We run packing and machine-tending lines in two shifts, and our own fitters keep them going.
We need a floor-mounted six-axis industrial robot arm that moves parts between conveyors and machines.

1. It carries 7 kg, gripper included, anywhere in its reach. The load's centre may lie 100 mm ahead of the tool face and 50 mm off its axis.
2. It reaches 1.4 m from the base's turning axis to the centre of the wrist, and turns at least 300 degrees about the base.
3. It moves at 140 degrees a second or more about the base, shoulder and elbow, and at 330 or more about each wrist axis.
4. It returns to a taught point within 0.1 mm at full reach.
5. Our grippers fit a tool face to ISO 9409-1-40-4-M6.
6. Our plinths have four M12 studs on a 256 mm square, which stand 80 mm out of the floor.
7. It weighs no more than 190 kg and can be hung upright from a single crane hook.
8. It runs on 220 V with no more than 3.75 kW of motors. The control cabinet stands apart; its cables unplug at the arm and can't be swapped by mistake.
9. There is dust and splashed water: IP54.
10. With the power off it holds its load in any pose. If the control fails at full speed, the base, shoulder and elbow must be stopped by the arm itself, without damage to its main structure.
11. Our fitters must be able to change any motor or wearing part on the plinth with hand tools. Power cuts must not lose the positions, nor must the upkeep of whatever keeps them, and zeroing must need no measuring equipment.
12. We expect to take 300 a year. This is a middle-priced machine: the price matters, but a stopped line costs us more.

## Design

**Reach, and what the load asks of each joint**

1. The shoulder lies 190 mm ahead of the base axis and the upper arm is 595 mm long. From elbow to wrist it is √(630² + 130²) = 643 mm, so the wrist reaches 1,428 mm. The 130 mm offset lifts the forearm's roll axis over the elbow barrel, of 80.5 mm radius, so the hollow roll drive opens to the rear for cables.

2. The tool face is 105 mm from the wrist centre, so the load acts at 205 mm. Stretched out level, it puts 7 × 9.81 × (0.595 + 0.643 + 0.205) = 99 N m on axis 2. The links add about 250 N m, an estimate until they are weighed. Axis 5 sees 7 × 9.81 × √(0.205² + 0.05²) = 14.5 N m, and about 1 more from the wrist.

| Axis | Need at rest, N m | Rated, N m | Motor × ratio × efficiency, N m | Speed, deg/s |
|---|---|---|---|---|
| 1 | none | 490 | 8.3 × 103.3 × 0.8 = 686 | 160 |
| 2 | 350 | 412 | 8.3 × 105 × 0.8 = 697 | 160 |
| 3 | 110 | 167 | 2.39 × 121 × 0.8 = 231 | 190 |
| 4 | 16 | 35 | 0.64 × 79.2 × 0.7 = 35 | 370 |
| 5 | 16 | 17 | 0.32 × 77.8 × 0.7 = 17 | 370 |
| 6 | 3.4 | 7 | 0.32 × 50 × 0.7 = 11 | 600 |

Axis 1 only accelerates. The load alone is 7 × 1.63² = 19 kg m² at full reach.

**Where the motors go**

3. Motor 3 sits on the elbow. A parallel link from the shoulder would take the motor's 2.9 kg and its reducer's 4.7 kg off the elbow. That saves 7.6 × 9.81 × 0.595 = 44 N m of the 350 on axis 2, less the link's own weight. But it would stop the elbow short of 180 degrees, and ours turns 235.

4. Motor 1 stands 96 mm beside its axis and drives a hollow reducer through a 23 to 73 gear pair. A motor on the axis would save the gears but block the only straight way up for the cables.

5. Motors 5 and 6 lie in the forearm, 155 and 243 mm behind the wrist, and drive by toothed belts. A motor in the wrist itself would save a belt and the mitre gears of axis 6, but its leads would have to flex across axis 5 through 260 degrees. The price is that axis 6 turns when axis 5 does, and the controller must allow for it.

**Bearings, screws and gears at the joints**

6. Cycloidal reducers carry axes 1 to 3 on their own main bearings, so the upper arm is one-sided. A fork would need a second bearing at each joint, bored in line. Strain wave units turn axes 4 to 6, where weight counts.

7. The roll reducer's bearing carries the whole forearm: 73 N m at rest with the load at the tool face, and 7 × 9.81 × 0.1 = 7 more with it 100 mm ahead, against 258 allowed. An emergency stop of axis 3 gives an estimated 300 or more, still under a third of its static rating. That is over the allowed moment and stays open: the maker must say whether rare stops may reach it, or axis 3 must stop more gently. A runaway into the buffer, with 15 kN × 88 mm = 1,320 N m about axis 3, can load it harder, and its share must be worked out. The controller limits normal accelerations.

8. Six M5 screws drive the wrist. At 7.5 kN each and a friction of 0.1 they grip 6 × 7,500 × 0.0135 × 0.1 = 61 N m, against a peak of 44.

9. Motor 1 slides 0.3 mm each way to set its gears to 0.06 mm of backlash at the tightest tooth. At the tool face that is 0.06 / 73 / 32.54 × 1,533 = 0.04 mm.

**Iron up to the elbow, aluminium beyond**

10. Base, turret and upper arm are cast iron. In the same 7 mm wall the arm is about 1.5 times as stiff as in aluminium, and axis 2 has the torque to carry it. From the elbow on, the castings are A356.

11. At 300 a year these hollow shapes are sand castings with milled seats. Their outsides get about 1 degree of draft or more, and their seats about 3 mm of stock. Die casting would need dies for large pieces at a small volume.

**Stopping a runaway**

12. Axis 1 drives a soft S355 pin against a rib just past its range. S355 bar over 16 mm thick yields at 345 N/mm², so the pin's 20 mm neck bends at 345 × 20³/6 / 34 = 14 kN, and the 28 mm shank stays straight. The pin is used up, and is renewed through a window in the base.

13. Polyurethane buffers stop axes 2 and 3. The shoulder's are rated for 300 J each, against an estimated 262 J. The upper arm's wall is thickened to 18 mm where they strike, and to 12 mm for the elbow's. The folded elbow's range ends 15 degrees short of lying on the upper arm, and its buffer meets the arm at 14. An estimated 58 J at 15 kN squeeze it by 2 × 58 / 15 = 7.7 mm, which is 5 degrees at 88 mm from the axis, so the arm stops at 9. With the forearm rolled, a wrist cover would touch the shoulder at 6 to 7: a range that ended at 8, with the buffer met at 7, would leave it at most 1 of its 5 degrees.

**Cables that twist**

14. The harness rises through reducer 1 and is clamped untwisted at mid-range. Over 0.85 m, axis 1 twists it by 170 / 0.85 = 200 degrees a metre; axis 4 is the worst with 195 / 0.85 = 229. The torsion cable allows 360. Axes 2 and 3 are crossed in corrugated conduit.

15. One heavy connector is male and the other female and coded, so power and encoders can't be swapped. Eight plugs under the elbow's rear cap divide the harness from the leads of motors 3 to 6.

**Zero and backup**

16. Each axis has a hole or groove for a plain pin, 6 mm on axes 1 to 3 and 4 mm on the others. Two lithium cells feed the encoders through separate diodes, so one holds the count while the other is changed.

**Making**

- Sand cast and milled: base, turret, upper arm, elbow housing and cap, forearm, wrist body, wrist covers.
- Turned: tubes, spacer, hub, shaft, flanges, pulleys, stop pin. The two gears are also hobbed and case-hardened.
- Laser cut: lids, flat covers, plates, lead guard, gaskets, shims. The battery tray and zero tab are also bent.
- Flame-cut plate: the stop block, with both dowel holes reamed in one set-up.
- Nylon powder: cable guide and belt guard.
- Circuit board: the junction of the two cells, in FR4.
- Bought: motors with brakes and absolute encoders, reducers, belts, mitre gears, bearings, seals, buffers, connectors, conduit fittings, screws.

**Assembly**

1. Join reducer 1, centre gear and turret; fit the stop pin; bolt them to the base from below.
2. Fit the cable guide, then motor 1, and set the backlash.
3. Fit reducer 2, motor 2, the upper arm and the stop block.
4. Build the elbow on the bench with axes 3 and 4, and bolt it on.
5. Build the wrist in the forearm, shim the mitre gears, tension the belts, and bolt the forearm to its flange.
6. Thread the harness with bare crimped contacts, then click them into their housings.
7. Close the covers, fill with grease, zero with the pins.

For service, motors 1 to 4 stand in the open. Motors 2 and 3 take their brakes with them, and the arm could fall on the fitter: the service instructions must have it hung in a sling from a hand hoist before either is unbolted. A lock pin would hold it in one pose only, and a dead motor can leave it in any. Motors 5 and 6 lie under covers with eight screws each. Motors 4 to 6 hold the load too, so the gripper must come off or be propped first.

**Check against the brief**

1. Load: to be tested, as the link masses are estimates. Axis 5 is tightest, at 16 of 17 N m; a load centre much beyond 100 mm would overload it.
2. Reach: met, 1,428 mm. Turn: met, 340 degrees.
3. Speed: met on motor speed, at 2,800 of 3,000 rpm for axis 2 and about 5,060 of 6,000 for axis 6 while axis 5 turns too, with 160 degrees a second the slowest of the first three axes and 370 of the wrist's; to be tested under load.
4. Return to a point: to be tested. Axis 1's gears alone can give 0.04 mm, and more away from the tightest tooth.
5. Tool face: met, with four M6 threads on a 40 mm circle, a 25 mm recess and a 6 mm pin hole.
6. Studs: met, with 14 mm holes on a 256 mm square, 80 − 30 − 13 = 37 mm of stud above each nut, and 18 mm from each stud's axis to the wall for a socket wrench.
7. Mass: about 160 kg by estimate, to be weighed. Hanging from one hook by two eyes, with the upper arm laid back: to be tested, once the load on the arm's eye, which is pulled sideways, is worked out.
8. Motors: met, 220 V and 2 × 1.3 + 0.75 + 0.2 + 2 × 0.1 = 3.75 kW. Unpluggable, uncrossable cables: met.
9. IP54: to be tested.
10. Holding: met. The brakes give 12 × 105 = 1,260 N m at axis 2, which needs 350, and 0.32 × 77.8 = 25 at axis 5, the tightest, which needs 16. Runaway: to be tested on axes 1 to 3, each against its own stops; missed where the wrist can strike the base. There only the controller's limits protect the arm. Stops that keep the wrist off the base would cost working room: does the buyer accept damage there?
11. Repairs on the plinth: missed for reducer 1, whose screws go in from below, where the plinth covers them; the rest to be tested. The opening behind the connector plate leads to them and leaves 54 − 17 = 37 mm from their heads down to the floor round the hatch, for a hand key with a 36 mm arm: that must be tried first. If they can't be tightened there, the base needs a second opening opposite, and its loss of stiffness has to be worked out. Positions kept through power cuts and a battery change, and zeroing with pins: met.
12. Price: not costed. Life in two shifts: not shown; the hours of reducers, belts and cables must be worked out from the lines' cycles.

**To do next**

The model that follows has neither a second opening for reducer 1 nor stops between wrist and base, and both points hold up its release, as does the roll bearing's load.

1. Give access to reducer 1.
2. Get the buyer's answer on wrist and base.
3. Settle the roll bearing's load in hard stops with its maker.

design.py (build123d, millimetres) builds the pieces and their assembly, and ends with product, the parts list, where each made piece names the folder of its shop programs. Its other words: bodies: what moves as one, the first standing still; joins: how the copies of a body hold; joints: a tree, each at 0 in the pose drawn; couples: gears, screws, belts and cables; cables: drawn only; order: each copy with the way it comes from, and how far; show: about six seconds of the product at work; stands: false if it is held, hung or bolted down; mounted: what a wall, door or bench holds; yearly: how many are made in a year; spec: the ratings, loads, sizes and flows of such a product; drives: what moves each axis; tools: tool points with their payload; tolerances: datums, sizes and fits that matter, by piece. Part 1 of 5:

FILE: design.py
"""Six-axis floor-mounted robot arm of the 1.4 m class, 7 kg payload."""
import math
from functools import cache
from typing import NamedTuple

from build123d import *


# ---------------------------------------------------------------- axes and pose
SHOULDER_AHEAD, SHOULDER_HIGH = 190, 450
UPPER_ARM, ELBOW_OFFSET, FOREARM, WRIST_TO_FLANGE = 595, 130, 630, 105
ARM_RISE, FOREARM_RISE, WRIST_DROP = 18.5, 29.5, 38

# ---------------------------------------------------------------- practice
STOCK, DRAFT, LEAD_IN = 3, 1.2, 0.5  # machining stock and draft of the castings; chamfer at each seat
EDGE_BREAK = 0.35  # off the square edges of the castings' milled faces; the programs cut it, and it isn't drawn
PLAY, TIGHT, SLIP = 0.03, 0.01, 0.02  # off a spigot that locates; on a shaft under a bearing; on the bore in which its outer ring slides
DIAMOND_LAND = 0.2  # of a diamond pin's diameter. Beside a spigot it only clocks, and gives way along the radius
DIAMOND_PRESS = 0.016  # on its shank, which is ground to p6 for an H7 hole
GASKET, SQUEEZED = 1, 0.85  # gasket sheet, free and fitted
PRESS, FLOAT = 0.06, 0.5  # on a tube in its seat; behind a bearing whose shaft a reducer locates
PITCH = {3: 0.5, 4: 0.7, 5: 0.8, 6: 1, 8: 1.25, 10: 1.5, 12: 1.75}
CLEARANCE = {3: 3.4, 4: 4.5, 5: 5.5, 6: 6.6, 8: 9, 10: 11, 12: 13.5}
HEAD = {3: 5.5, 4: 7, 5: 8.5, 6: 10, 8: 13, 10: 16, 12: 18}
KEY_SIZE = {3: 2.5, 4: 3, 5: 4, 6: 5, 8: 6, 10: 8, 12: 10}
GLAND_PITCH, DRILL_POINT = 1.5, 140
ZERO_PIN, ZERO_MARK = 6, 4  # the pins that zero axes 1 to 3 and axes 4 to 6, in reamed holes or half-round grooves
CLIP_WIDTH, CLIP_BAND, CLIP_TAB, CLIP_SCREW = 12, 2.5, 2, 5  # rubber-lined clips, DIN 3016-1
AXES = {"+X": (1, 0, 0), "-X": (-1, 0, 0), "+Y": (0, 1, 0), "-Y": (0, -1, 0), "+Z": (0, 0, 1), "-Z": (0, 0, -1)}
FLIP = Rot(180, 0, 0)


def on(way, x=0, y=0, z=0):
    """A seat at x, y, z that looks along way."""
    return Location(Plane((x, y, z), x_dir=(0, 1, 0) if "X" in way else (1, 0, 0), z_dir=AXES[way]))


def up(z):
    return Pos(0, 0, z)


def polar(r, angle):
    return r * math.cos(math.radians(angle)), r * math.sin(math.radians(angle))


def spots(seat, points):
    return [seat * Pos(*p) for p in points]


def corners(x, y):
    return [(x, y), (-x, y), (-x, -y), (x, -y)]


class Ring(NamedTuple):
    """A bolt circle; the screws straddle its x axis."""
    circle: float
    count: int
    screw: int

    def at(self, seat):
        return spots(seat, [polar(self.circle / 2, (k + 0.5) * 360 / self.count) for k in range(self.count)])


class Holes(NamedTuple):
    """Drilled holes. Each place lies on the face and looks out of the metal."""
    places: list
    d: float
    depth: float
    thread: float = 0  # depth of the thread; d is its major diameter
    pitch: float = 0
    seat: tuple = ()  # counterbore: diameter, depth
    reamed: float = 0  # depth
    point: float = DRILL_POINT


class Bore(NamedTuple):
    """Round steps (diameter, depth) under a seat. A step of no depth is a facing; the diameters in fits locate something."""
    seat: Location
    steps: tuple
    fits: tuple = ()
    island: float = 0  # the radius of what a facing leaves in the middle


class Flat(NamedTuple):
    """A machined face, or the floor of a pocket, within a rounded rectangle. root: the fillet at its walls."""
    seat: Location
    length: float
    width: float
    corner: float = 1
    rise: float = 8
    root: float = 0


def tapped(places, m, thread):
    return Holes(places, m, thread + 3 * PITCH[m], thread, PITCH[m])


def tapped_through(places, m, wall, pitch=0):
    pitch = pitch or PITCH[m]
    return Holes(places, m, wall + 2 * pitch + 1, wall + 2 * pitch, pitch)


def passing(places, m, wall, sunk=0):
    return Holes(places, CLEARANCE[m], wall + 1, seat=(HEAD[m] + 1, sunk) if sunk else ())


def reamed(places, d, depth):
    return Holes(places, d, depth + 1, reamed=depth)


def jig_reamed(places, d, depth):
    """A jig's reamer follows its drill to the bottom."""
    return Holes(places, d, depth, reamed=depth, point=118)


def zero_mark(seat, r, long):
    """A half-round groove that runs down from a face, in its rim of radius r, on the seat's +x side."""
    return Flat(seat * Pos(r + ZERO_MARK / 2, 0, -long), 2 * ZERO_MARK, ZERO_MARK, ZERO_MARK / 2 - 0.01, long + 1)


def gasket_recess(seat):
    return Flat(seat * up(-FOAM_SQUEEZED), *LID_RECESS)


def clip_centre(d):
    """How far the middle of a clip's loop lies from its screw, and from the face that it lies on."""
    return d / 2 + CLIP_BAND + 6, d / 2 + CLIP_BAND


# ---------------------------------------------------------------- bought drives
class Motor(NamedTuple):
    """AC servo with shaft seal, brake and absolute encoder. Origin on the flange, shaft along +z, sockets toward +x."""
    name: str
    frame: float
    length: float
    flange: float
    pilot: tuple  # diameter, height
    bolts: Ring
    shaft: tuple  # diameter, end, shoulder
    key: float  # width; a shaft without one has a flat
    cap: tuple  # the encoder's cap: diameter, length
    sockets: tuple  # power and encoder: the thread, and how far it lies behind the flange; no plug fits the other's thread
    grams: int


MOTOR_130 = Motor("AC servo motor 130 frame 220 V 1.3 kW 8.3 Nm, to 3000 rpm, 24 V brake 12 Nm, absolute encoder", 130, 172, 14, (110, 5), Ring(145, 4, 8), (22, 50, 9), 6, (80, 32), ((26, 110), (23, 156)), 8200)
MOTOR_80 = Motor("AC servo motor 80 frame 220 V 750 W 2.39 Nm, to 6000 rpm, 24 V brake 3.2 Nm, absolute encoder", 80, 135, 8, (70, 3), Ring(90, 4, 6), (19, 35, 5), 6, (72, 28), ((17, 92), (16, 121)), 2900)
MOTOR_60 = Motor("AC servo motor 60 frame 220 V 200 W 0.64 Nm, to 6000 rpm, 24 V brake 1.3 Nm, absolute encoder", 60, 98, 7, (50, 3), Ring(70, 4, 5), (14, 30, 4), 5, (56, 22), ((15, 18), (12, 86)), 1100)
MOTOR_40 = Motor("AC servo motor 40 frame 220 V 100 W 0.32 Nm, to 6000 rpm, 24 V brake 0.32 Nm, absolute encoder", 40, 100, 5, (30, 2.5), Ring(46, 4, 4), (8, 25, 3), 0, (38, 22), ((15, 64), (12, 89)), 650)
SHAFT_FLAT = 0.5


class Reducer(NamedTuple):
    """Origin on the output face, +z toward the motor. Steps are (diameter, the z at which they end)."""
    name: str
    hub: tuple
    body: tuple
    flange: tuple
    spigot: tuple
    race: float  # diameter of its own main bearing
    length: float
    bore: float
    case_bolts: Ring
    out_bolts: Ring
    dowel: tuple  # diameter, radius
    grams: int


RV_1 = Reducer("hollow cycloidal reducer size 50C, 32.54:1, 490 Nm", (140, 7), (182, 22), (222, 42), (182, 56), 144, 66, 60, Ring(208, 8, 8), Ring(108, 8, 10), (8, 54), 14600)
RV_2 = Reducer("cycloidal reducer size 40E with input gear, 105:1, 412 Nm", (105, 8), (160, 24), (190, 46), (160, 60), 128, 68, 26, Ring(175, 16, 8), Ring(72, 6, 12), (8, 36), 9300)
RV_3 = Reducer("cycloidal reducer size 20E with input gear, 121:1, 167 Nm", (85, 7), (122, 20), (145, 40), (124, 52), 98, 60, 22, Ring(133, 16, 6), Ring(58, 6, 10), (6, 29), 4700)
# The forearm and payload tilt this bearing with 73 Nm at rest. The controller's accelerations keep that under the 258 allowed; an emergency stop of axis 3 gives 300, a fifth of the static rating
WAVE_4 = Reducer("hollow-shaft strain wave reducer size 25, 50:1, 51 Nm, with crossed-roller bearing for 258 Nm", (66, 4), (94, 9), (109, 23), (92, 51), 85, 57, 27, Ring(102, 12, 4), Ring(50, 8, 5), (4, 25), 1700)
WAVE_5 = Reducer("strain wave reducer size 17 with crossed-roller bearing and input shaft, 50:1, 21 Nm", (48, 4), (62, 19), (79, 27), (48, 31), 52, 31, 0, Ring(71, 6, 4), Ring(27, 6, 5), (4, 13.5), 620)
WAVE_6 = Reducer("strain wave reducer size 14 with crossed-roller bearing and input shaft, 50:1, 7 Nm", (34, 3), (58, 21), (74, 29), (48, 39), 42, 39, 0, Ring(66, 8, 4), Ring(17, 6, 4), (3, 13.5), 520)
RV_1_RATIO, RV_2_RATIO, RV_3_RATIO, WAVE_RATIO = 32.54, 105, 121, 50
SPIGOT_CORD, SMALL_CORD = 2.5, 1.5  # O-rings of the cycloidal reducers and of motor 1; the others

# ---------------------------------------------------------------- base
DRUM_R, DRUM_TOP, DRUM_WALL, BELLY = 163, 161, 9, 8
FOOT_SQUARE, FOOT_FROM, FOOT_TOP, FOOT_CORNER = 304, 60, 30, 22
ANCHORS, ANCHOR, ANCHOR_SPOT, STUD_LENGTH = corners(128, 128), 12, 30, 80  # the studs are set in the floor, and are drawn only down to it
SHELF_UNDER, SHELF_TOP, BOSS_UNDER, PAD_TOP, OUTPUT_1 = 66, 80, 64, 88, 84  # the shelf that carries reducer 1
HATCH_D, HATCH_SEAT, HATCH_COVER_D, HATCH_BOLTS = 170, 7, 204, Ring(188, 6, 5)
BOX_END, BOX_HALF, BOX_EAVE, BOX_RIDGE, BOX_TOP, BOX_BLEND = 255, 109, 124, 88, 139, 10  # its walls leave a socket wrench room at the anchors
LID_SEAT, LID_SIZE, LID_WINDOW, LID_SCREWS = on("+Z", 217, 0, 141), (76, 168), (44, 128), corners(30, 74)
LID_RECESS, FOAM, FOAM_SQUEEZED = (62, 140, 8), 3, 2  # each lid lies on metal, and squeezes a closed-cell gasket by a third in this recess
PLATE_SEAT, PLATE_WINDOW, PLATE_T = on("+X", BOX_END, 0, 68), (176, 92), 5
PLATE_SCREWS = corners(97, 48) + [(0, 59), (0, -52)]
CONNECTORS = [(-52, 2), (52, 2)]  # power and encoders, size 16B
CONNECTOR_CUT, CONNECTOR_SCREWS, CONNECTOR_HIGH, HOOD_HIGH = (36, 82), corners(16, 51.5), 24, 72
SHEET, THICK_SHEET, WRIST_PLATE_T, ROLL_PLATE_T = 2, 4, 5, 6
TUBE_1 = dict(bore=45, d=50, seat=51, collar=54, seat_length=20, length=146)
# Size, place in that tube, and height on the way in: power 1, encoder 1, power 2, encoder 2, and the power and encoder looms of axes 3 to 6
RISING_CABLES = [(11, (-3.5, -13.3), 23), (10, (7.5, -12), 34), (11, (-3.5, 13.3), 23), (10, (7.5, 12), 34), (16, (-12, 0), 17), (13, (13, 0), 32)]
HARNESS_D, SLACK_R, SLACK_BEARING, SLACK_LEAD = 41, 112, -68, 94  # they lie in a slack turn between a clip on the floor and the tube
SLACK_START = Rot(0, 0, SLACK_BEARING) * Pos(SLACK_R, SLACK_LEAD, BELLY + DRUM_WALL)
BASE_CLIP = SLACK_START * Pos(-clip_centre(HARNESS_D)[0], 0)
# Just past its range axis 1 drives a soft steel pin against a rib. Its neck bends at 14 kN (1800 Nm) and takes the 270 J of the arm and motor at full speed; its shank stays straight.
# With axis 1 at -90 degrees it stands behind a window in the drum: its set screw is slackened, and it drops out of its socket and is taken out there
STOP_NECK, STOP_PIN_LENGTH, STOP_SOCKET, STOP_1_R = (20, 46), 81, (28, 30), 131  # diameters and lengths
STOP_SCREW, STOP_SCREW_HIGH, STOP_FLAT = (8, 30), 184, 1.5
STOP_RIB, STOP_RIB_FOOT = (119, 20, 126), (118, 44, 111)  # the radius at which each begins, its width and its top
STOP_WINDOW, STOP_PAD, STOP_COVER_SIZE, STOP_COVER_SCREWS = 50, (88, 166), (82, 82), corners(34, 32)  # the window's width; the width and reach of its pad
STOP_COVER_SEAT = Pos(0, STOP_PAD[1], BELLY) * Rot(1, 0, 0) * on("+Y", z=DRUM_TOP - BELLY - STOP_COVER_SIZE[1] / 2)
ZERO_1 = Rot(0, 0, 115) * Pos(169, 0)
OUTLET_R, OUTLET_HIGH, OUTLET_STEP = 31, 73, 75  # the way by which old grease leaves reducer 1
DRAIN_D, BASE_EARTH = 6, on("-Z", 0, -64, BOSS_UNDER)

# ---------------------------------------------------------------- turret
RIM_R, RIM_UNDER, RIM_TOP, RIM_WALL, DECK_UNDER, DECK = 176, 165, 197, 10, 188, 201
TERRACE_R, TERRACE_FOOT, TERRACE_TOP = 138, 208, 268
WELL_FRONT, WELL_SIDE, WELL_END = -76, 80, 108
MODULE, PINION_TEETH, WHEEL_TEETH, BACKLASH = 2, 23, 73, 0.08  # the backlash comes off each gear's teeth, and leaves room for what they grow and warp in the quench
MESH_ADJUST, MOTOR_1_RING = 0.3, 112  # motor 1 slides so far each way in its seat, and is screwed down with 0.06 of backlash at the tightest tooth; its O-ring
PINION_BEARING = 83  # where motor 1 stands round the axis, degrees
MOTOR_1_XY, MOTOR_1_FACE = polar(MODULE * (PINION_TEETH + WHEEL_TEETH) / 2, PINION_BEARING), 203
WHEEL_UNDER, WHEEL_FACE, WHEEL_BORE, WHEEL_BOLTS, SLEEVE_D = 164, 16, 54, Ring(78, 6, 5), 90
WHEEL_BEARING, GEAR_ROOF, GEAR_ROOM_R = (60, 78, 10), 183, 84  # 6812
PINION_LENGTH, PINION_HUB, PINION_TEETH_AT = 42, 36, (11, 31)
BARREL_2_R, CHEEK_NEAR, CHEEK_FAR, CHEEK_BACK, CHEEK_TOE = 106, -57, 59, -85, -160
RECESS_2_R, RECESS_2_RIM, LEDGE, CHEEK_WALL = 96.5, -85, -72, 9
MOTOR_2_FACE, OUTPUT_2, BARREL_FAR = -59, 72, 62
BUNDLE_R, SLOT_R, SLOT_WIDTH, BUNDLE_SLOTS = 89, 88.4, 16, ((192, 242), (62, 112))
ZERO_2_R, ZERO_3_R, LUG_NEAR = 115, 95, 48
BUTTRESS_BACK, BUTTRESS_TOP = -62, 333
HARNESS_WINDOW, HARNESS_EXIT = (80, 74, 249), on("+Y", -120, CHEEK_FAR - 2, 249)  # width, height and middle of the way into the pedestal, and the way out
GUIDE_HEAD, GUIDE_EAR, GUIDE_SCREWS, LINER_END, ENTRY_SEAL = (58, 19), 5, [(-46, -10), (46, -10)], 62, (48, 10)  # the cables' guide and its seal
LOOM_D, CONDUIT_D, CONDUIT_THREAD, CONDUIT_SOCKET = 20, 28.5, (32, 11), 16  # the loom of axes 3 to 6 crosses axes 2 and 3 in corrugated conduit, size 23
SEAL_1, SEAL_2, SEAL_3, SEAL_4 = (50, 62, 5), (38, 55, 8), (32, 47, 7), (95, 110, 9)
EYE_AT = on("+Z", 0, -108, TERRACE_TOP - 1)

# ---------------------------------------------------------------- upper arm, along x from the shoulder
ARM_NEAR, ARM_PARTING, ARM_WALL, ARM_EDGE, ARM_BLEND, HUB_RIM = 66, 100, 7, 9, 24, 15
ARM_HALF_DEPTH, ARM_FAR = (69, 45), (142, 126)  # at shoulder and elbow


class Hub(NamedTuple):
    x: float
    r: float
    far: float
    floor: float
    opening: float
    output: float
    reducer: Reducer
    cover_bolts: Ring


HUB_2 = Hub(0, 95, 150, 88, 62, OUTPUT_2, RV_2, Ring(142, 6, 5))
HUB_3 = Hub(UPPER_ARM, 78, HUB_2.far, 85, 49, 71, RV_3, Ring(116, 6, 5))
ZERO_HOLES, ARM_EARTH = (ZERO_2_R, UPPER_ARM - ZERO_3_R), on("+Y", -48, HUB_2.floor) * Rot(0, 0, -90)
HAND_HOLE, ARM_CLIP = on("+Y", 352, 142) * Rot(0, 0, 90), on("+Y", 310, 83, -12) * Rot(0, 0, -90)
ARM_EYE = on("+Y", 241, 139, 24)  # with both eyes on one hook, and the arm as it stands here, the robot hangs upright

# ---------------------------------------------------------------- stops of axes 2 and 3
# Polyurethane buffers meet the upper arm's edge one degree past the ranges. Those of axis 2 take 300 J in 12 mm with 50 kN. At full speed the arm brings 133 J, the rotor 90
# and the weight 39, which are spent in 11.3 mm with 47 kN, 5 mm short of motor 1. At axis 3 the forearm and the rotor bring 58 J, and the force is 15 to 17 kN
RANGE_2, RANGE_3, OVERRUN = (5, 240), (-250, -15), 1  # of the upper arm from level, and of the forearm from lying on it
STOP_BUFFER, BUFFER_FOOT, STOP_2_AT, STOP_3_AT = (50, 40, 10), 8, (102, 103), (UPPER_ARM - 88, 91)  # diameter, height, screw; where they meet the arm: x, y
SHOULDER_BUFFER, SHOULDER_BUFFER_SCREWS = (50, 70), [(0, -17), (0, 17)]  # along and across the arm; as high as the round one
STRIKE_PADS = [(18, (15, 62, 135, 180)), (12, (580, 542, 475, 445))]  # the arm's wall under the buffers: its thickness, and where it grows out of the hub, is full, and runs out
BLOCK_T, BLOCK_WALL, BLOCK_SCREWS = 80, 26, [(92, -116), (92, -154), (66, -132)]  # about axis 2
BLOCK_DOWEL, BLOCK_DOWELS = (12, 28), [(90, -135), (52, -157)]  # they take the blow in shear, and are hardened for it
BLOCK_DOWEL_PRESS = 0.024  # on their shanks, which are ground to p6 for an H7 hole
BLOCK_DOWEL_PLAY, BLOCK_DOWEL_POSITION = 0.05, 0.03  # in the block's holes; the zone in which each of the four holes lies


def arm_edge(x):
    """Half the upper arm's depth."""
    return ARM_HALF_DEPTH[0] + (ARM_HALF_DEPTH[1] - ARM_HALF_DEPTH[0]) * x / UPPER_ARM


def under_buffer(side, x, y):
    """The seat of a buffer that touches the upper arm's top (1) or bottom (-1) edge."""
    edge = Pos(x, y, side * arm_edge(x)) * Rot(0, side * math.degrees(math.atan(arm_edge(0) - arm_edge(1))), 0)
    return edge * on("+Z" if side > 0 else "-Z") * up(STOP_BUFFER[1]) * FLIP


STOPS_2 = [Rot(0, side * -OVERRUN - angle, 0) * under_buffer(side, *STOP_2_AT) for side, angle in zip((-1, 1), RANGE_2)]  # about axis 2
STOP_3 = Rot(0, RANGE_3[0] - OVERRUN, 0) * Pos(-UPPER_ARM, 0, 0) * under_buffer(-1, *STOP_3_AT)  # in the elbow

# ---------------------------------------------------------------- elbow, about axis 3; the forearm lies toward -x
BARREL_3_R, RECESS_3_R, RECESS_3_RIM, MOTOR_3_FACE = 80.5, 59, -50, -30
NOSE_R, NOSE_FRONT, GEARBOX_FRONT, GEARBOX_BACK = 61, -150, -112, -48
GEARBOX_HALF, GEARBOX_UNDER, GEARBOX_TOP, GEARBOX_WALL = 59, 84, 199, 9
ELBOW_NECK, NECK_POCKET = (-38, GEARBOX_HALF - 1), -26  # from near to far, and the floor of the pocket in its near side
LOBE_FRONT, LOBE_HALF, LOBE_END = -92, 36, -142
LOBE_ROWS = [(-28, -146, 45, 30), (-50, -124, 44, 23), (-72, -108, 42, 17), (-104, -98, 39, 12), (LOBE_END, LOBE_FRONT, LOBE_HALF, 10)]  # y, front, half height, corner
OUTPUT_4, BELT_4_PLANE, PLATE_4_RING = -143, -66, 59
BELT_PITCH, BELT_WIDTH, BELT_BACK, PITCH_LINE = 5, 9, 1.7, 0.57  # HTD 5M
GROOVE_R, GROOVE_DEPTH, GROOVE_FLANK, TOOTH_TIP_R = 1.6, 2.2, 6, 0.5  # the pulleys' groove for it, ISO 13050 H5M
BELT_4, BELT_5, BELT_6 = (24, 38, 350), (18, 28, 425), (18, 18, 575)  # teeth on the motor and on the reducer, length
PULLEY_NOSE, PULLEY_RIM, PULLEY_FACE = 1, 1.5, 11.5
CAP_SIZE, CAP_MIDDLE, CAP_HIGH, CAP_WALL, CAP_SCREWS = (102, 113), 10.5, 60, 5, corners(41, 46)
CAP_OUTLETS = [(20, 12, (18, -26)), (12, 6, (-10, -22)), (12, 5, (-29, -14))]  # gland, cable and place: both leads of motor 3, motor 4, encoder 4
GUARD_SCREWS, LOBE_SCREW = [(-24, 20), (-24, 45)], on("-Y", -58, LOBE_END, ELBOW_OFFSET)
RIM_SCREW, LOBE_PLUG = on("-Y", 0, RECESS_3_RIM) * Pos(*polar(70, 30)), on("-Z", -62, -68, ELBOW_OFFSET - 42.5)  # on the barrel's rim, and under the lobe
ELBOW_INLET, BACK_OPENING = on("+Y", -82, BARREL_FAR, 173), (37, 66, 60)  # the opening under the cap: its radius, and the width and top of its upper half
JUNCTION_SCREWS, GROMMET, WRIST_LOOM_D = [(-24, -34), (24, -34), (-39, 30)], 20, 15
JUNCTION_SOCKETS = [[(k * pitch, row) for k in (1.5, -1.5, -0.5, 0.5)] for row, pitch in ((42.5, 16.2), (54.5, 15.4))]  # power, then encoders, of axes 3 to 6
BELT_GUARD_R, BELT_GUARD_WALL, BELT_GUARD_FLOOR, BELT_GUARD_BOLTS = 35, 1.5, 3, Ring(52, 3, 3)  # the hood between belt 4 and the leads
BELT_GUARD_FENCE, REDUCER_4_BOSS = (31, 57, 2), 62  # its side wall: how far out, how high, how thick; the boss that centres it
PLATE_4_SIZE, PLATE_4_SCREWS, ADJUST = (88, 68), corners(37.5, 24), 2
BUFFER, FOLD_AT = (40, 32, 8), (UPPER_ARM - 88, 86)  # the stop of the folded elbow, and where it meets the arm: x, y
# It stops the arm in 7.7 mm or 5 degrees, 2 degrees before a wrist cover would meet the shoulder
BUFFER_AT = Rot(0, RANGE_3[1] + OVERRUN, 0) * Pos(-UPPER_ARM, 0, 0) * under_buffer(1, *FOLD_AT) * up(STOP_BUFFER[1] - BUFFER[1])
LUG_FAR, SEAT_START, SEAT_ROOT = STOP_3_AT[1] + STOP_BUFFER[0] / 2, BARREL_FAR + 1, 2  # the end of the buffers' lug; where their seats begin, and with what fillet
ADAPTOR_D, ADAPTOR_T, ADAPTOR_FACE, ADAPTOR_SPIGOT = 124, 14, -165, 92
TUBE_4 = dict(bore=22, d=25, seat=26, collar=29, seat_length=12, length=102)

# ---------------------------------------------------------------- forearm, from the wrist centre toward the elbow
FORK_R, FORK_LENGTH, FORK_HALF, FORK_GAP, FORK_THROAT, FORK_WALL = 52, 270, 60, 42, 82, 6
WINDOW_R, NECK_FLATS, NECK_WALL, NECK_BLEND = 37, 100, 5, 8
NECK_END, NECK_FLANGE_T, NECK_BOLTS, NECK_RELIEF = FOREARM + ADAPTOR_FACE, 12, Ring(114, 16, 4), (104, 6)
COVER_HIGH, COVER_LIP, COVER_SCREW_R, COVER_STEP, COVER_ROOM_R = 25, 4, 44.5, 95, 42  # its inside is left as cast, and stays about 3 from what it covers
COVER_BOSS_R, COVER_WINDOW_R = 37.5, 39  # how far in the walls of the screws' wells and the gasket reach
COVER_SCREWS = [(-COVER_SCREW_R - FORK_LENGTH / 2, 0), (COVER_SCREW_R + FORK_LENGTH / 2, 0)] + [(k * COVER_STEP, s * COVER_SCREW_R) for s in (1, -1) for k in (-1, 0, 1)]
LEDGE_HALF, LEDGE_GAP, WRIST_PLATE_SIZE, WRIST_PLATE_SCREWS = 52, 24, (58, 70), corners(20, 29.5)
OUTPUT_5, PULLEY_SEAT, PIVOT_BEARING = 32, 63.5, (55, 72, 9)  # 6811
FORK_CLIP = on("-Z", 262, clip_centre(WRIST_LOOM_D)[0], FORK_R - FORK_WALL) * Rot(0, 0, 90)
COIL_R, COIL_PITCH, COIL_TURNS, COIL_END = 30, 26, 4, 425  # the wrist's leads lie in a coil in the neck
CHEEK_SCREW = on("-Z", 60, -51, -FORK_R)

# ---------------------------------------------------------------- wrist, about the wrist centre; the flange lies toward -x
WRIST_R, WRIST_HALF, WRIST_BORE, WRIST_WEB = 38, 40, 37, 24
OUTPUT_5_RING, RING_GROOVE = 37, 2  # the O-ring round the output screws of axis 5, and the width of its groove
OUTPUT_6 = -89
HUB_BOLTS, HUB_LIP, HUB_SPIGOT, HUB_SUNK = Ring(47, 6, 4), 60, 11, 4.2
SHAFT_BEARING, SHAFT_BEARING_AT, SEAL_6 = (8, 19, 6), 5, (10, 20, 4)  # 698
MITRE_MODULE, MITRE_TEETH, MITRE_FACE, MITRE_BACK, MITRE_HUB, SHIM = 1.5, 20, 6, 28, 24, 0.5
TOOL_D, TOOL_RECESS, TOOL_BOLTS, TOOL_DOWEL = 50, (25, 10), Ring(40, 4, 6), 6  # ISO 9409-1-40-4-M6
# The pin that zeroes axis 6 goes through a tab on the far side of the reducer into the tool flange's rim, this far from its back
ZERO_6_AT, TAB_WIDTH, TAB_END, TAB_CORNER, TAB_REACH = 5, 12, 5, 3, 40  # the tongue's width, its end past the hole, and its outer face
TAB_FOOT, TAB_SCREW_HOLE = (25, 35, 17.5), 4.3  # the foot's two edges and its half width

# ---------------------------------------------------------------- battery shelf
TRAY_SIZE, TRAY_HIGH, TRAY_LEG, TRAY_SCREW = (68, 66), 90, 26, (18, 16)
BOARD_SIZE, BOARD_AT, BOARD_SCREWS, BOARD_T, STANDOFF = (56, 26), (-36, 19.5), [(-23.5, 0), (23.5, 0)], 1.6, 8
CELL_D, CELL_LENGTH, CELLS_AT, TIE = 14.5, 50, (-34, -13.5), (4.8, 1)
CELL_PLUGS, BACKUP_PITCH, BACKUP_ROW = [(-12, -6), (0, -6)], 7, 8
BACKUP_PLUGS = [((k - 2.5) * BACKUP_PITCH, BACKUP_ROW) for k in range(6)]  # JST PH outlets for encoders 1 to 6
PAIR_HIGH, PAIR_LOOP, PAIR_CLEAR = 24, 14, 8  # the board's leads: how high they rise over it, how wide they turn, and how far they run straight from the insert


def pitch_r(teeth):
    return teeth * BELT_PITCH / (2 * math.pi)


def centres(belt):
    """The distance of the two pulleys that a stock belt spans."""
    small, large, length = pitch_r(belt[0]), pitch_r(belt[1]), belt[2]
    straight = (length - math.pi * (small + large)) / 4
    return round(straight + math.sqrt(straight ** 2 - (large - small) ** 2 / 2), 1)


# ---------------------------------------------------------------- the links in the pose, and the seats of the drives in each link
ARM = Pos(-SHOULDER_AHEAD, 0, SHOULDER_HIGH) * Rot(0, -ARM_RISE, 0)
ELBOW = Pos((ARM * Pos(UPPER_ARM, 0, 0)).position) * Rot(0, FOREARM_RISE, 0)
FORE = ELBOW * Pos(-FOREARM, 0, ELBOW_OFFSET)
WRIST = FORE * Rot(0, -WRIST_DROP, 0)


def shoulder(way, y):
    return on(way, -SHOULDER_AHEAD, y, SHOULDER_HIGH)


def roll(way, x, y=0):
    return on(way, x, y, ELBOW_OFFSET)


AT_1, AT_2, AT_3 = up(OUTPUT_1), shoulder("-Y", OUTPUT_2), on("-Y", 0, HUB_3.output)
AT_4, AT_5, AT_6 = roll("+X", OUTPUT_4), on("+Y", 0, OUTPUT_5), on("+X", OUTPUT_6)
SEAT_M1, SEAT_M2, SEAT_M3 = on("+Z", *MOTOR_1_XY, MOTOR_1_FACE), shoulder("-Y", MOTOR_2_FACE), on("-Y", 0, MOTOR_3_FACE)
SEAT_M4 = roll("+X", GEARBOX_BACK, -centres(BELT_4))
SEAT_M5, SEAT_M6 = on("+Y", centres(BELT_5), LEDGE_HALF), on("-Y", centres(BELT_6), -LEDGE_HALF)
BLOCK_SEAT, CAP_SEAT = shoulder("-Y", BARREL_FAR + BLOCK_T), roll("+X", GEARBOX_BACK)
COVER_SEATS = [on("-Y", FORK_LENGTH / 2, -FORK_HALF), on("+Y", FORK_LENGTH / 2, FORK_HALF)]


def flange_seat(at, r):
    """The face of a housing on which the back of a reducer's flange lies."""
    return at * up(r.flange[1]) * FLIP


def centre_ring(r):
    """The bore of the O-ring that keeps a cycloidal reducer's grease from its output screws."""
    return r.bore + 10


def ring_seat(bore, cord, depth=0):
    """The step in which a face O-ring is squeezed by a fifth."""
    return bore + 2 * cord, depth + 0.8 * cord


def dowel_at(seat, r):
    return [seat * Pos(r.dowel[1], 0)]


# ---------------------------------------------------------------- sketches and features that many pieces use
def outline(points, plane=Plane.XY):
    """A closed sketch through (u, v) or (u, v, corner radius)."""
    with BuildSketch() as sketch:
        area = sum(a[0] * b[1] - b[0] * a[1] for a, b in zip(points, [*points[1:], points[0]]))
        Polygon(*[p[:2] for p in (points if area > 0 else points[::-1])], align=None)
        for u, v, r in (p for p in points if len(p) > 2):
            fillet(sketch.vertices().sort_by_distance((u, v, 0))[0], r)
    return plane * sketch.sketch


def section(points):
    """Half a section (r, z) of a round piece."""
    return outline(points, Plane.XZ)


def spun(points, seat=Location()):
    with BuildPart() as part:
        revolve(section(points), Axis.Z)
    return seat * part.part


def rounded_box(seat, length, width, corner, high, taper=0, edge=0):
    with BuildPart() as part:
        with BuildSketch():
            RectangleRounded(length, width, corner)
        extrude(amount=high, taper=taper)
        if edge:
            fillet(part.edges().group_by(Axis.Z)[-1], edge)
    return seat * part.part


def boss(seat, r, high):
    """A round pad with its draft."""
    return spun([(0, 0), (r, 0), (r - high * math.tan(math.radians(2 * DRAFT)), high), (0, high)], seat)


def drafted(points, near, far, edge=0, draft=DRAFT):
    """An outline (x, z), drawn with draft from the parting y = 0 to both sides."""
    with BuildPart() as part:
        face = outline(points, Plane.XZ)
        extrude(face, -near, dir=(0, -1, 0), taper=draft)
        extrude(-face.face(), far, dir=(0, 1, 0), taper=draft)
        if edge:
            ends = part.edges().group_by(Axis.Y)
            fillet(ends[0] + ends[-1], edge)
    return part.part


def ends(part, pull, way, start, end):
    """A round form that lies in the parting, cut off at start and end along way by faces with draft."""
    wide = part.bounding_box().diagonal
    lean = wide * math.tan(math.radians(DRAFT))
    frame = Plane((0, 0, 0), x_dir=AXES[way], z_dir=Vector(AXES[way]).cross(Vector(AXES[pull])))
    with BuildPart() as cut:
        add(part)
        extrude(outline([(start, 0), (start + lean, -wide), (end - lean, -wide), (end, 0), (end - lean, wide), (start + lean, wide)], frame), 4 * wide, both=True, mode=Mode.INTERSECT)
    return cut.part


def drum(pull, way, r, start, end, at=(0, 0, 0)):
    """A cylinder that lies in the parting, along way through at."""
    return ends(spun([(0, start - 1), (r, start - 1), (r, end + 1), (0, end + 1)], on(way, *at)), pull, way, start, end)


def cutters(feature):
    """The room that a machined feature takes out of a piece."""
    if isinstance(feature, Flat):
        return [rounded_box(feature.seat * up(feature.rise) * FLIP, feature.length, feature.width, feature.corner, feature.rise, edge=feature.root)]
    if isinstance(feature, Bore):
        line, top = [(feature.island, 8)], -8
        for d, depth in feature.steps:
            line += [(d / 2 + LEAD_IN, -top), (d / 2, -top - LEAD_IN)] if d in feature.fits else [(d / 2, -top)]
            line, top = line + [(d / 2, -depth)], depth
        return [spun(line + [(feature.island, -top)], feature.seat)]
    r, core = feature.d / 2, (feature.d - feature.pitch - 0.2 * (0 < feature.reamed < feature.depth)) / 2
    line = [(0, 3), (feature.seat[0] / 2, 3), (feature.seat[0] / 2, -feature.seat[1]), (r, -feature.seat[1])] if feature.seat else [(0, 0.5), (r, 0.5)]
    if 0 < (sized := feature.thread or feature.reamed) < feature.depth:
        line += [(r, -sized), (core, -sized)]
    hole = spun(line + [(core, -feature.depth), (0, -feature.depth - core / math.tan(math.radians(feature.point / 2)))])
    return [place * hole for place in feature.places]


def machined(blank, features, rooms=()):
    """A blank with its cored rooms, then its faces, bores and holes."""
    with BuildPart() as part:
        add(blank)
        for room in rooms:
            add(room, mode=Mode.SUBTRACT)
        for feature in features.values():
            add(cutters(feature), mode=Mode.SUBTRACT)
    return part.part


# ================================================================ castings: the outer form with its stock, the cored rooms, the machining
@cache
def base_form():
    lean = (DRUM_TOP - BELLY) * math.tan(math.radians(1))
    pad_r, inner = RV_1.hub[0] / 2 + 8, DRUM_R - lean - DRUM_WALL + 1
    foot = FOOT_SQUARE / 2 - FOOT_FROM
    with BuildPart() as part:
        revolve(section([(0, BELLY), (DRUM_R, BELLY), (DRUM_R - lean, DRUM_TOP, 2), (inner + 1, DRUM_TOP, 2), (inner - 1, SHELF_TOP, 4),
                         (pad_r + 3, SHELF_TOP, 4), (pad_r, PAD_TOP + STOCK), (0, PAD_TOP + STOCK)]), Axis.Z)
        add(box_form())
        fillet([e for e in part.edges(Select.NEW) if e.center().Z > BELLY + 1], BOX_BLEND)
        add(rounded_box(up(BELLY), FOOT_SQUARE, FOOT_SQUARE, FOOT_CORNER, FOOT_TOP + 1 - BELLY, 2 * DRAFT, 3))
        with BuildSketch(Plane(on("-Z", z=BELLY))):
            RectangleRounded(FOOT_SQUARE, FOOT_SQUARE, FOOT_CORNER)
            Rectangle(2 * FOOT_FROM, 2 * FOOT_SQUARE, mode=Mode.SUBTRACT)
            Rectangle(2 * FOOT_SQUARE, 2 * (FOOT_FROM + foot / 3), mode=Mode.SUBTRACT)
        extrude(amount=BELLY + STOCK, taper=3 * DRAFT)
        add(boss(on("-Z", z=BELLY), HATCH_COVER_D / 2 + 2, BELLY - HATCH_SEAT + STOCK))
        add(rounded_box(LID_SEAT * up(-4) * Pos(0.5, 0), LID_SIZE[0] + 2, LID_SIZE[1] + 2, 3, 4 + STOCK, 2 * DRAFT))
        for (start, wide, top), under in ((STOP_RIB_FOOT, SHELF_TOP - 1), (STOP_RIB, STOP_RIB_FOOT[2] - 1)):
            add(rounded_box(Pos((start + inner + 5) / 2, 0, under), inner + 5 - start, wide, 3, top - under, DRAFT))
        with BuildPart():  # the pad of the stop pin's window
            add(rounded_box(Pos(0, STOP_PAD[1] - 20, BELLY), STOP_PAD[0] + 2 * lean, 40, 4, DRUM_TOP - BELLY, 1))
            Cylinder(DRUM_R - 6, 4 * DRUM_TOP, mode=Mode.SUBTRACT)
        notch = [(STOP_WINDOW / 2, SHELF_TOP, 4), (STOP_WINDOW / 2 + 2, DRUM_TOP + 1)]
        extrude(outline(notch + [(-p[0], *p[1:]) for p in notch[::-1]], Plane.XZ.offset(-STOP_1_R)), DRUM_R, dir=(0, 1, 0), mode=Mode.SUBTRACT)
        extrude(ZERO_1 * up(BELLY) * outline([(-14, -12), (10, -11, 10), (10, 11, 10), (-14, 12)]), DRUM_TOP - BELLY, taper=1)  # for the zero hole
    return part.part


def box_form():
    """The connector box, with bevelled eaves, up to the drum's wall."""
    end, lean = BOX_END + STOCK + 1, (BOX_TOP - BELLY) * math.tan(math.radians(1))
    with BuildPart() as part:
        gable = [(BOX_HALF + 1, BELLY), (BOX_HALF - 1.2, BOX_EAVE, 4), (BOX_RIDGE, BOX_TOP, 6)]
        extrude(outline(gable + [(-p[0], *p[1:]) for p in gable[::-1]], Plane.YZ.offset(100)), end - 100, dir=(1, 0, 0))
        split(bisect_by=Plane((end, 0, BELLY), z_dir=(BOX_TOP - BELLY, 0, lean)), keep=Keep.BOTTOM)
        Cylinder(DRUM_R - 6, 4 * DRUM_TOP, mode=Mode.SUBTRACT)
    return part.part


@cache
def base_rooms():
    floor, inner, boss_r = BELLY + DRUM_WALL, DRUM_R - DRUM_WALL - 2, RV_1.hub[0] / 2
    with BuildPart() as part:
        gable = [(BOX_HALF - DRUM_WALL, floor, 4), (BOX_HALF - DRUM_WALL - 1, BOX_EAVE - 5, 4), (BOX_RIDGE - 3, BOX_TOP - DRUM_WALL, 4)]
        extrude(outline(gable + [(-p[0], *p[1:]) for p in gable[::-1]], Plane.YZ.offset(80)), BOX_END - 12 - 80, dir=(1, 0, 0))
        with Locations(up(SHELF_UNDER)):
            Cylinder(DRUM_R - 1, DRUM_TOP, align=(Align.CENTER, Align.CENTER, Align.MIN), mode=Mode.SUBTRACT)
        revolve(section([(0, -4), (HATCH_D / 2, -4), (HATCH_D / 2, floor), (inner, floor, 5), (inner, SHELF_UNDER, 5), (boss_r + 4, SHELF_UNDER),
                         (boss_r, BOSS_UNDER - STOCK), (0, BOSS_UNDER - STOCK)]), Axis.Z)
        add(rounded_box(LID_SEAT * up(-20), *LID_WINDOW, 8, 30))
        add(rounded_box(PLATE_SEAT * up(-20), *PLATE_WINDOW, 8, 32))
        add([boss(p * FLIP, 7, 16) for p in HATCH_SCREWS.places + spots(LID_SEAT, LID_SCREWS)], mode=Mode.SUBTRACT)  # they keep the covers' screw holes blind
    return [part.part]


HATCH_SCREWS = tapped(HATCH_BOLTS.at(on("-Z", z=HATCH_SEAT)), HATCH_BOLTS.screw, 8.5)
GREASE_OUTLET = [on("+Y", 0, STOP_PAD[1] - 1, OUTLET_HIGH)]
BASE_CUTS = {
    "feet": Flat(on("-Z"), 420, 420),
    "hatch seat": Bore(on("-Z", z=HATCH_SEAT), ((HATCH_COVER_D + 8, 0),)),
    "hatch screws": HATCH_SCREWS,
    "bolt face and tube seat": Bore(on("-Z", z=BOSS_UNDER), ((RV_1.hub[0] + 12, 0), (TUBE_1["seat"], 22)), (TUBE_1["seat"],)),
    "output screws": passing(RV_1.out_bolts.at(on("-Z", z=BOSS_UNDER)), RV_1.out_bolts.screw, OUTPUT_1 - BOSS_UNDER),
    "output seat": Bore(up(PAD_TOP), ((RV_1.hub[0] + 28, 0), (RV_1.hub[0], PAD_TOP - OUTPUT_1), ring_seat(centre_ring(RV_1), SPIGOT_CORD, PAD_TOP - OUTPUT_1)), (RV_1.hub[0],)),
    "output dowel": reamed(dowel_at(AT_1, RV_1), RV_1.dowel[0], 10),
    "earth screw": tapped([BASE_EARTH], 4, 8.5),
    "drain": Holes([Rot(0, 0, -20) * on("+Y", 0, DRUM_R - 1, SHELF_TOP + DRAIN_D / 2 + 0.5)], DRAIN_D, 16),
    "grease outlet": Holes(GREASE_OUTLET, 8, OUTLET_STEP, 11, PITCH[8]),
    "grease way": Holes([GREASE_OUTLET[0] * up(-OUTLET_STEP)], 4.5, STOP_PAD[1] - 1 - OUTLET_STEP - OUTLET_R),
    "grease well": Holes([Pos(0, OUTLET_R, OUTPUT_1 - 0.8 * SPIGOT_CORD)], 6, OUTPUT_1 - 0.8 * SPIGOT_CORD - OUTLET_HIGH + 2.5),
    "zero hole": reamed([ZERO_1 * up(DRUM_TOP)], ZERO_PIN, 12),
    "stop cover screws": tapped(spots(STOP_COVER_SEAT, STOP_COVER_SCREWS), 5, 9.5),
    "clip screw": tapped_through([BASE_CLIP * up(-DRUM_WALL) * FLIP], CLIP_SCREW, DRUM_WALL),
    "anchors": Holes(spots(up(FOOT_TOP + 1), ANCHORS), ANCHOR + 2, FOOT_TOP + 2, seat=(ANCHOR_SPOT, 1)),
    "lid seat": Flat(LID_SEAT * Pos(20, 0), 136, 260),
    "gasket recess": gasket_recess(LID_SEAT),
    "lid screws": tapped(spots(LID_SEAT, LID_SCREWS), 4, 8.5),
    "plate seat": Flat(PLATE_SEAT, 330, 230),
    "plate screws": tapped(spots(PLATE_SEAT, PLATE_SCREWS), 5, 10),
}


@cache
def make_base():
    return machined(base_form(), BASE_CUTS, base_rooms())


def cheek_outline(r, toe, back, foot):
    """The barrel of the shoulder on its leaning pedestal, in x and z."""
    away = math.hypot(toe + SHOULDER_AHEAD, foot - SHOULDER_HIGH)
    angle = math.degrees(math.atan2(foot - SHOULDER_HIGH, toe + SHOULDER_AHEAD) - math.acos(r / away))
    rim = lambda a: (polar(r, a)[0] - SHOULDER_AHEAD, polar(r, a)[1] + SHOULDER_HIGH)
    last = -math.degrees(math.acos(min((back + SHOULDER_AHEAD) / r, 1)))
    with BuildSketch() as sketch:
        with BuildLine():
            ThreePointArc(rim(last), rim(90), rim(angle))
            Polyline(rim(angle), (toe, foot), (back, foot), rim(last))
        make_face()
    return sketch.sketch


def turret_cheek():
    foot, back = DECK_UNDER + 4, BARREL_2_R - SHOULDER_AHEAD
    with BuildPart() as part:
        face = (Plane.XZ * cheek_outline(BARREL_2_R, CHEEK_TOE + 8, back, foot)).face()
        face = face if face.normal_at().Y < 0 else -face
        extrude(face, -RECESS_2_RIM, taper=1)
        extrude(-face, CHEEK_FAR, taper=1)
        ends = part.edges().group_by(Axis.Y)
        fillet([e for e in ends[0] if e.bounding_box().max.Z > SHOULDER_HIGH / 2], 3)
        inner = (Plane.XZ * cheek_outline(RECESS_2_R, CHEEK_TOE + 25, RECESS_2_R - SHOULDER_AHEAD, foot - 10)).face()
        inner = inner if inner.normal_at().Y < 0 else -inner
        with BuildPart(mode=Mode.SUBTRACT):
            extrude(Pos(0, CHEEK_NEAR, 0) * inner, 40, taper=-2 * DRAFT)
            extrude(outline([(-120, foot - 20), (-60, foot - 20), (-60, SHOULDER_HIGH + 15), (-120, SHOULDER_HIGH - 25)], Plane.XZ.offset(-CHEEK_NEAR)), 40, taper=-2 * DRAFT)
        extrude(outline([(CHEEK_TOE + 10, foot + 4), (-100, foot + 4), (-100, TERRACE_TOP + 4), (-196, TERRACE_TOP + 4)], Plane.XZ.offset(-CHEEK_NEAR - 1)), CHEEK_NEAR - LEDGE + 1, taper=3 * DRAFT)
        loft([outline([(-172, CHEEK_NEAR + 1), (-160, LEDGE + 1), (back - 5, LEDGE + 1), (back - 2, CHEEK_NEAR + 1)], Plane.XY.offset(TERRACE_TOP - 2)),
              outline([(-142, CHEEK_NEAR + 3), (-140, CHEEK_NEAR + 1), (back - 5, CHEEK_NEAR + 1), (back - 3, CHEEK_NEAR + 3)], Plane.XY.offset(SHOULDER_HIGH - 70))])  # gusset
        add(boss(shoulder("-Y", CHEEK_NEAR), SLOT_R - SLOT_WIDTH / 2 - 0.5, CHEEK_NEAR - MOTOR_2_FACE + STOCK))
        add(boss(shoulder("+Y", CHEEK_FAR), BARREL_2_R - 1.5, BARREL_FAR - CHEEK_FAR + STOCK))
        add(rounded_box(BLOCK_PAD * up(CHEEK_FAR - BARREL_FAR - 1), *BLOCK_PAD_SIZE, 6, BARREL_FAR - CHEEK_FAR + STOCK + 1, 2 * DRAFT))
        add(lug(shoulder("-Y", BARREL_FAR + STOCK - 1) * Rot(0, 0, 90), ZERO_2_R, 13))
    return part.part


def lug(seat, reach, r):
    """The pierced ear that takes the zeroing pin."""
    with BuildPart() as part:
        extrude(outline([(reach - 20, -r - 1), (reach + r, -r, r - 0.5), (reach + r, r, r - 0.5), (reach - 20, r + 1)]), BARREL_FAR + STOCK - 1 - LUG_NEAR, taper=-DRAFT)
    return seat * part.part


def turret_terrace():
    """The raised ring round the motor's well: a block under the cheek, the near wall, and a post on the far side."""
    with BuildPart() as part:
        revolve(section([(0, DECK - 2), (RIM_R - 16, DECK - 2), (TERRACE_R + 1, TERRACE_FOOT, 5), (TERRACE_R - 1, TERRACE_TOP, 4), (0, TERRACE_TOP + 3)]), Axis.Z)
        well = [(WELL_FRONT, -WELL_SIDE, 12), (WELL_END, -WELL_SIDE, 4), (WELL_END, -RIM_R), (2 * RIM_R, -RIM_R), (2 * RIM_R, RIM_R), (WELL_END, RIM_R),
                (WELL_END, WELL_SIDE - 10, 4), (WELL_END - 24, WELL_SIDE - 10, 4), (WELL_END - 24, RIM_R), (-RIM_R, RIM_R), (-RIM_R, CHEEK_FAR - 4), (WELL_FRONT, CHEEK_FAR - 4)]
        extrude(outline(well, Plane.XY.offset(DECK_UNDER)), TERRACE_TOP, mode=Mode.SUBTRACT)
    return part.part


STOP_1, BLOCK_PAD, BLOCK_PAD_SIZE = on("-Z", -STOP_1_R, 0, RIM_UNDER), on("+Y", -125, BARREL_FAR, 316), (78, 72)
SKIRT_SEAT = OUTPUT_1 + RV_1.flange[1]

@cache
def turret_form():
    skirt_r, flange_r = GEAR_ROOM_R + 11, RV_1.flange[0] / 2 + 4
    with BuildPart() as part:
        revolve(section([(0, SKIRT_SEAT - STOCK), (flange_r, SKIRT_SEAT - STOCK), (flange_r, SKIRT_SEAT + 22, 4), (skirt_r, SKIRT_SEAT + 24, 5), (skirt_r, DECK_UNDER, 6),
                         (RIM_R - RIM_WALL, DECK_UNDER, 6), (RIM_R - RIM_WALL + 1, RIM_UNDER - 1.5), (RIM_R, RIM_UNDER, 2), (RIM_R, RIM_TOP, 3), (RIM_R - 24, DECK), (0, DECK)]), Axis.Z)
        with Locations(Pos(*MOTOR_1_XY, SKIRT_SEAT + 4)):
            Cylinder(38, DECK_UNDER - SKIRT_SEAT, align=(Align.CENTER, Align.CENTER, Align.MIN))  # round the pinion
        for angle in (135, 225):
            extrude(outline([(skirt_r - 3, SKIRT_SEAT + 10), (flange_r - 2, SKIRT_SEAT + 10), (RIM_R - 8, RIM_UNDER + 12), (RIM_R - 8, DECK_UNDER + 2), (skirt_r - 3, DECK_UNDER + 2)],
                            Plane.XZ.rotated((0, 0, angle))), 5, both=True)  # ribs
        add(rounded_box(STOP_1, 78, 68, 12, RIM_UNDER - DECK_UNDER - 2))  # for the stop pin of axis 1
        add(rounded_box(ZERO_1 * Pos(-2, 0, RIM_UNDER), 14, 18, 6, DECK_UNDER + 2 - RIM_UNDER))  # for the zero hole
        add(turret_terrace())
        add(turret_cheek())
        add(drafted([(CHEEK_BACK - 8, DECK - 3), (BUTTRESS_BACK, DECK - 3), (BUTTRESS_BACK, BUTTRESS_TOP, 8), (CHEEK_BACK - 8, BUTTRESS_TOP)], -50, 6))
        add(drafted([(CHEEK_BACK - 6, TERRACE_TOP - 4), (WELL_FRONT - 0.5, TERRACE_TOP - 4), (WELL_FRONT - 0.5, TERRACE_TOP + 8), (CHEEK_BACK - 2, BUTTRESS_TOP + 20), (CHEEK_BACK - 6, BUTTRESS_TOP + 20)],
                    -1, CHEEK_FAR - 5))  # a rib up the pedestal's back, above the harness's window
        extrude(Pos(*MOTOR_1_XY, DECK - 6) * motor_outline(MOTOR_130, notched=False), MOTOR_1_FACE + STOCK - DECK + 6)
    return part.part


@cache
def turret_rooms():
    mouth = RV_1.spigot[0] / 2 - STOCK
    with BuildPart() as gears:
        revolve(section([(0, SKIRT_SEAT - 10), (mouth, SKIRT_SEAT - 10), (mouth, SKIRT_SEAT + 15), (GEAR_ROOM_R, SKIRT_SEAT + 22), (GEAR_ROOM_R, GEAR_ROOF, 3),
                         (24, GEAR_ROOF), (24, DECK + 8), (0, DECK + 8)]), Axis.Z)
        add(spun([(0, SKIRT_SEAT + 13), (18, SKIRT_SEAT + 13, 4), (18, SKIRT_SEAT + 22), (29, SKIRT_SEAT + 29, 3), (29, GEAR_ROOF + 4, 3), (0, GEAR_ROOF + 4)], Pos(*MOTOR_1_XY)))  # for the pinion
    step = OUTPUT_2 - RV_2.flange[1] + STOCK
    grease = spun([(0, CHEEK_NEAR - 10), (20, CHEEK_NEAR - 10), (20, -36), (62, -36, 5), (71, -28, 5), (71, 9), (RV_2.spigot[0] / 2 - STOCK, 12), (RV_2.spigot[0] / 2 - STOCK, step),
                   (RV_2.flange[0] / 2 - 2, step), (RV_2.flange[0] / 2 - 2, BARREL_FAR + 10), (0, BARREL_FAR + 10)], shoulder("+Y", 0))
    with BuildPart() as hollow:  # the harness's way through the pedestal and round the grease room
        inner = cheek_outline(BARREL_2_R - CHEEK_WALL + 0.5, CHEEK_TOE + 8, BARREL_2_R - CHEEK_WALL + 0.5 - SHOULDER_AHEAD, DECK + 8)
        extrude(Plane.XZ.offset(-CHEEK_NEAR - CHEEK_WALL) * inner, CHEEK_FAR - CHEEK_NEAR - 2 * CHEEK_WALL, dir=(0, 1, 0))
        add(spun([(0, CHEEK_NEAR), (80, CHEEK_NEAR), (80, -6, 4), (BARREL_2_R - 2, -6, 4), (BARREL_2_R - 2, CHEEK_FAR), (0, CHEEK_FAR)], shoulder("+Y", 0)), mode=Mode.SUBTRACT)
        add(rounded_box(BLOCK_PAD * Pos(-44, -10) * FLIP, 200, 96, 12, BLOCK_WALL), mode=Mode.SUBTRACT)  # a thicker wall under the stop block, from the front wall to the back
        shoulders = [(-SHOULDER_AHEAD + x, SHOULDER_HIGH + z) for x, z in ((-BARREL_2_R, -98), (0, -98), (0, -80), (BARREL_2_R, -80), (BARREL_2_R, 0), (-BARREL_2_R, 0))]
        extrude(outline(shoulders, Plane.XZ.offset(2)), CHEEK_FAR, dir=(0, 1, 0), mode=Mode.SUBTRACT)  # blunt corners for the core
        add(rounded_box(on("+X", -110, 0, HARNESS_WINDOW[2]), *HARNESS_WINDOW[:2], 16, 110 + BUTTRESS_BACK + 6))
    return [gears.part, grease, hollow.part]


def radial(seat, r, angles):
    """Places on a barrel of that radius, round the z axis of seat."""
    return [seat * Rot(0, 0, a) * on("+X", r) for a in angles]


MOTOR_1_SEAT = MOTOR_130.pilot[0] + 2 * MESH_ADJUST
GREASE_1 = spots(up(DECK), [(58, -42), (-40, -58)])
GREASE_2 = radial(shoulder("-Y", 2), BARREL_2_R, (22.5, 202.5))
TURRET_CUTS = {
    "reducer 1 seat": Bore(flange_seat(AT_1, RV_1), ((RV_1.flange[0] + 16, 0), (RV_1.spigot[0], RV_1.spigot[1] - RV_1.flange[1] + 1)), (RV_1.spigot[0],)),
    "wheel bearing": Bore(on("-Z", z=GEAR_ROOF), ((WHEEL_BEARING[1] + SLIP, WHEEL_BEARING[2] + FLOAT), (WHEEL_BEARING[1] - 6, WHEEL_BEARING[2] + 1), (SEAL_1[1] - 6, 14)), (WHEEL_BEARING[1] + SLIP,)),
    "reducer 1 screws": tapped(RV_1.case_bolts.at(flange_seat(AT_1, RV_1)), 8, 17),
    "stop pin": Holes([STOP_1], *STOP_SOCKET, point=180),
    "stop pin screw": tapped_through([on("-X", -RIM_R, 0, STOP_SCREW_HIGH)], STOP_SCREW[0], RIM_R - STOP_1_R - STOP_SOCKET[0] / 2),
    "zero hole 1": reamed([ZERO_1 * up(RIM_UNDER) * FLIP], ZERO_PIN, DECK - RIM_UNDER),
    "motor 1 face": Flat(SEAT_M1, 142, 142, 10),
    "motor 1 seat": Bore(SEAT_M1, (ring_seat(MOTOR_1_RING, SPIGOT_CORD), (MOTOR_1_SEAT, 6), (56, 22)), (MOTOR_1_SEAT,)),
    "motor 1 screws": tapped(MOTOR_130.bolts.at(SEAT_M1), 8, 13),
    "tube seal": Bore(up(DECK), ((SEAL_1[1] + 8, 0), (SEAL_1[1], SEAL_1[2])), (SEAL_1[1],)),
    "guide screws": tapped(spots(up(DECK), GUIDE_SCREWS), 5, 9),
    "grease plugs 1": tapped_through(GREASE_1, 8, DECK - GEAR_ROOF),
    "eye bolt": Holes([EYE_AT * up(3)], 10, 27, 23, PITCH[10], (26, 3)),
    "reducer 2 seat": Bore(shoulder("+Y", BARREL_FAR), ((270, 0), (RV_2.flange[0] + 2, BARREL_FAR - OUTPUT_2 + RV_2.flange[1]), (RV_2.spigot[0], BARREL_FAR - OUTPUT_2 + RV_2.spigot[1] + 1)), (RV_2.spigot[0],)),
    "reducer 2 screws": tapped(RV_2.case_bolts.at(flange_seat(AT_2, RV_2)), 8, 16),
    "stop block seat": Flat(BLOCK_PAD, BLOCK_PAD_SIZE[0] + 20, BLOCK_PAD_SIZE[1] + 20, 10),
    "stop block screws": tapped_through([p * up(BLOCK_T) * FLIP for p in spots(BLOCK_SEAT, BLOCK_SCREWS)], 12, BLOCK_WALL),
    "stop block dowels": reamed([p * up(BLOCK_T) * FLIP for p in spots(BLOCK_SEAT, BLOCK_DOWELS)], BLOCK_DOWEL[0], BLOCK_DOWEL[1] / 2),
    "conduit seat": Bore(HARNESS_EXIT, ((CONDUIT_THREAD[0] + 14, 0),)),
    "conduit gland": tapped_through([HARNESS_EXIT], CONDUIT_THREAD[0], CHEEK_WALL, GLAND_PITCH),
    "zero hole 2": reamed([shoulder("+Y", BARREL_FAR) * Pos(0, -ZERO_2_R)], ZERO_PIN, BARREL_FAR - LUG_NEAR + 1),
    "motor 2 seat": Bore(SEAT_M2, ((170, 0), (MOTOR_130.pilot[0], 6), (SEAL_2[1], 6 + SEAL_2[2]), (SEAL_2[1] - 7, 25)), (MOTOR_130.pilot[0], SEAL_2[1])),
    "motor 2 screws": tapped(MOTOR_130.bolts.at(SEAT_M2), 8, 18),
    "grease ways 2": Holes(GREASE_2, 8, 38, 11, PITCH[8]),
}


@cache
def make_turret():
    with BuildSketch() as slots:  # where the bundle leaves and enters the cheek
        for start, end in BUNDLE_SLOTS:
            SlotArc(CenterArc((0, 0), SLOT_R, start, end - start, mode=Mode.PRIVATE), SLOT_WIDTH)
    with BuildPart() as part:
        add(machined(turret_form(), TURRET_CUTS, turret_rooms()))
        extrude(shoulder("-Y", CHEEK_NEAR - 1) * slots.sketch, CHEEK_WALL + 2, dir=(0, 1, 0), mode=Mode.SUBTRACT)
    return part.part


def beam_section(x, inset, flare=0):
    near, far, half, r = ARM_NEAR + inset, ARM_FAR[0] + (ARM_FAR[1] - ARM_FAR[0]) * x / UPPER_ARM - inset, arm_edge(x) - inset + flare, ARM_EDGE - inset / 2
    lean = lambda y: half - abs(y - ARM_PARTING) * math.tan(math.radians(DRAFT))
    side = [(near, lean(near), r), (ARM_PARTING, half), (far, lean(far), r)]
    return outline(side + [(p[0], -p[1], *p[2:]) for p in side[::-1]], Plane.YZ.offset(x))


def beam(inset):
    """The tapered box of the upper arm, or the room in it."""
    with BuildPart() as part:
        loft([beam_section(x, inset) for x in (0, UPPER_ARM)], ruled=True)
    return part.part


def beam_blend(h, way):
    """The hollow curve in which the beam's edges sweep out into a hub."""
    reach, high = h.r - 2 + ARM_BLEND, arm_edge(h.x + way * h.r) + ARM_BLEND
    start, sweep = math.sqrt(reach ** 2 - high ** 2), math.degrees(math.acos(high / reach))
    with BuildPart() as part:
        loft([beam_section(h.x + way * (start - run), 0.3, ARM_BLEND - drop) for drop, run in (polar(ARM_BLEND, k * sweep / 3) for k in range(4))])
    return part.part
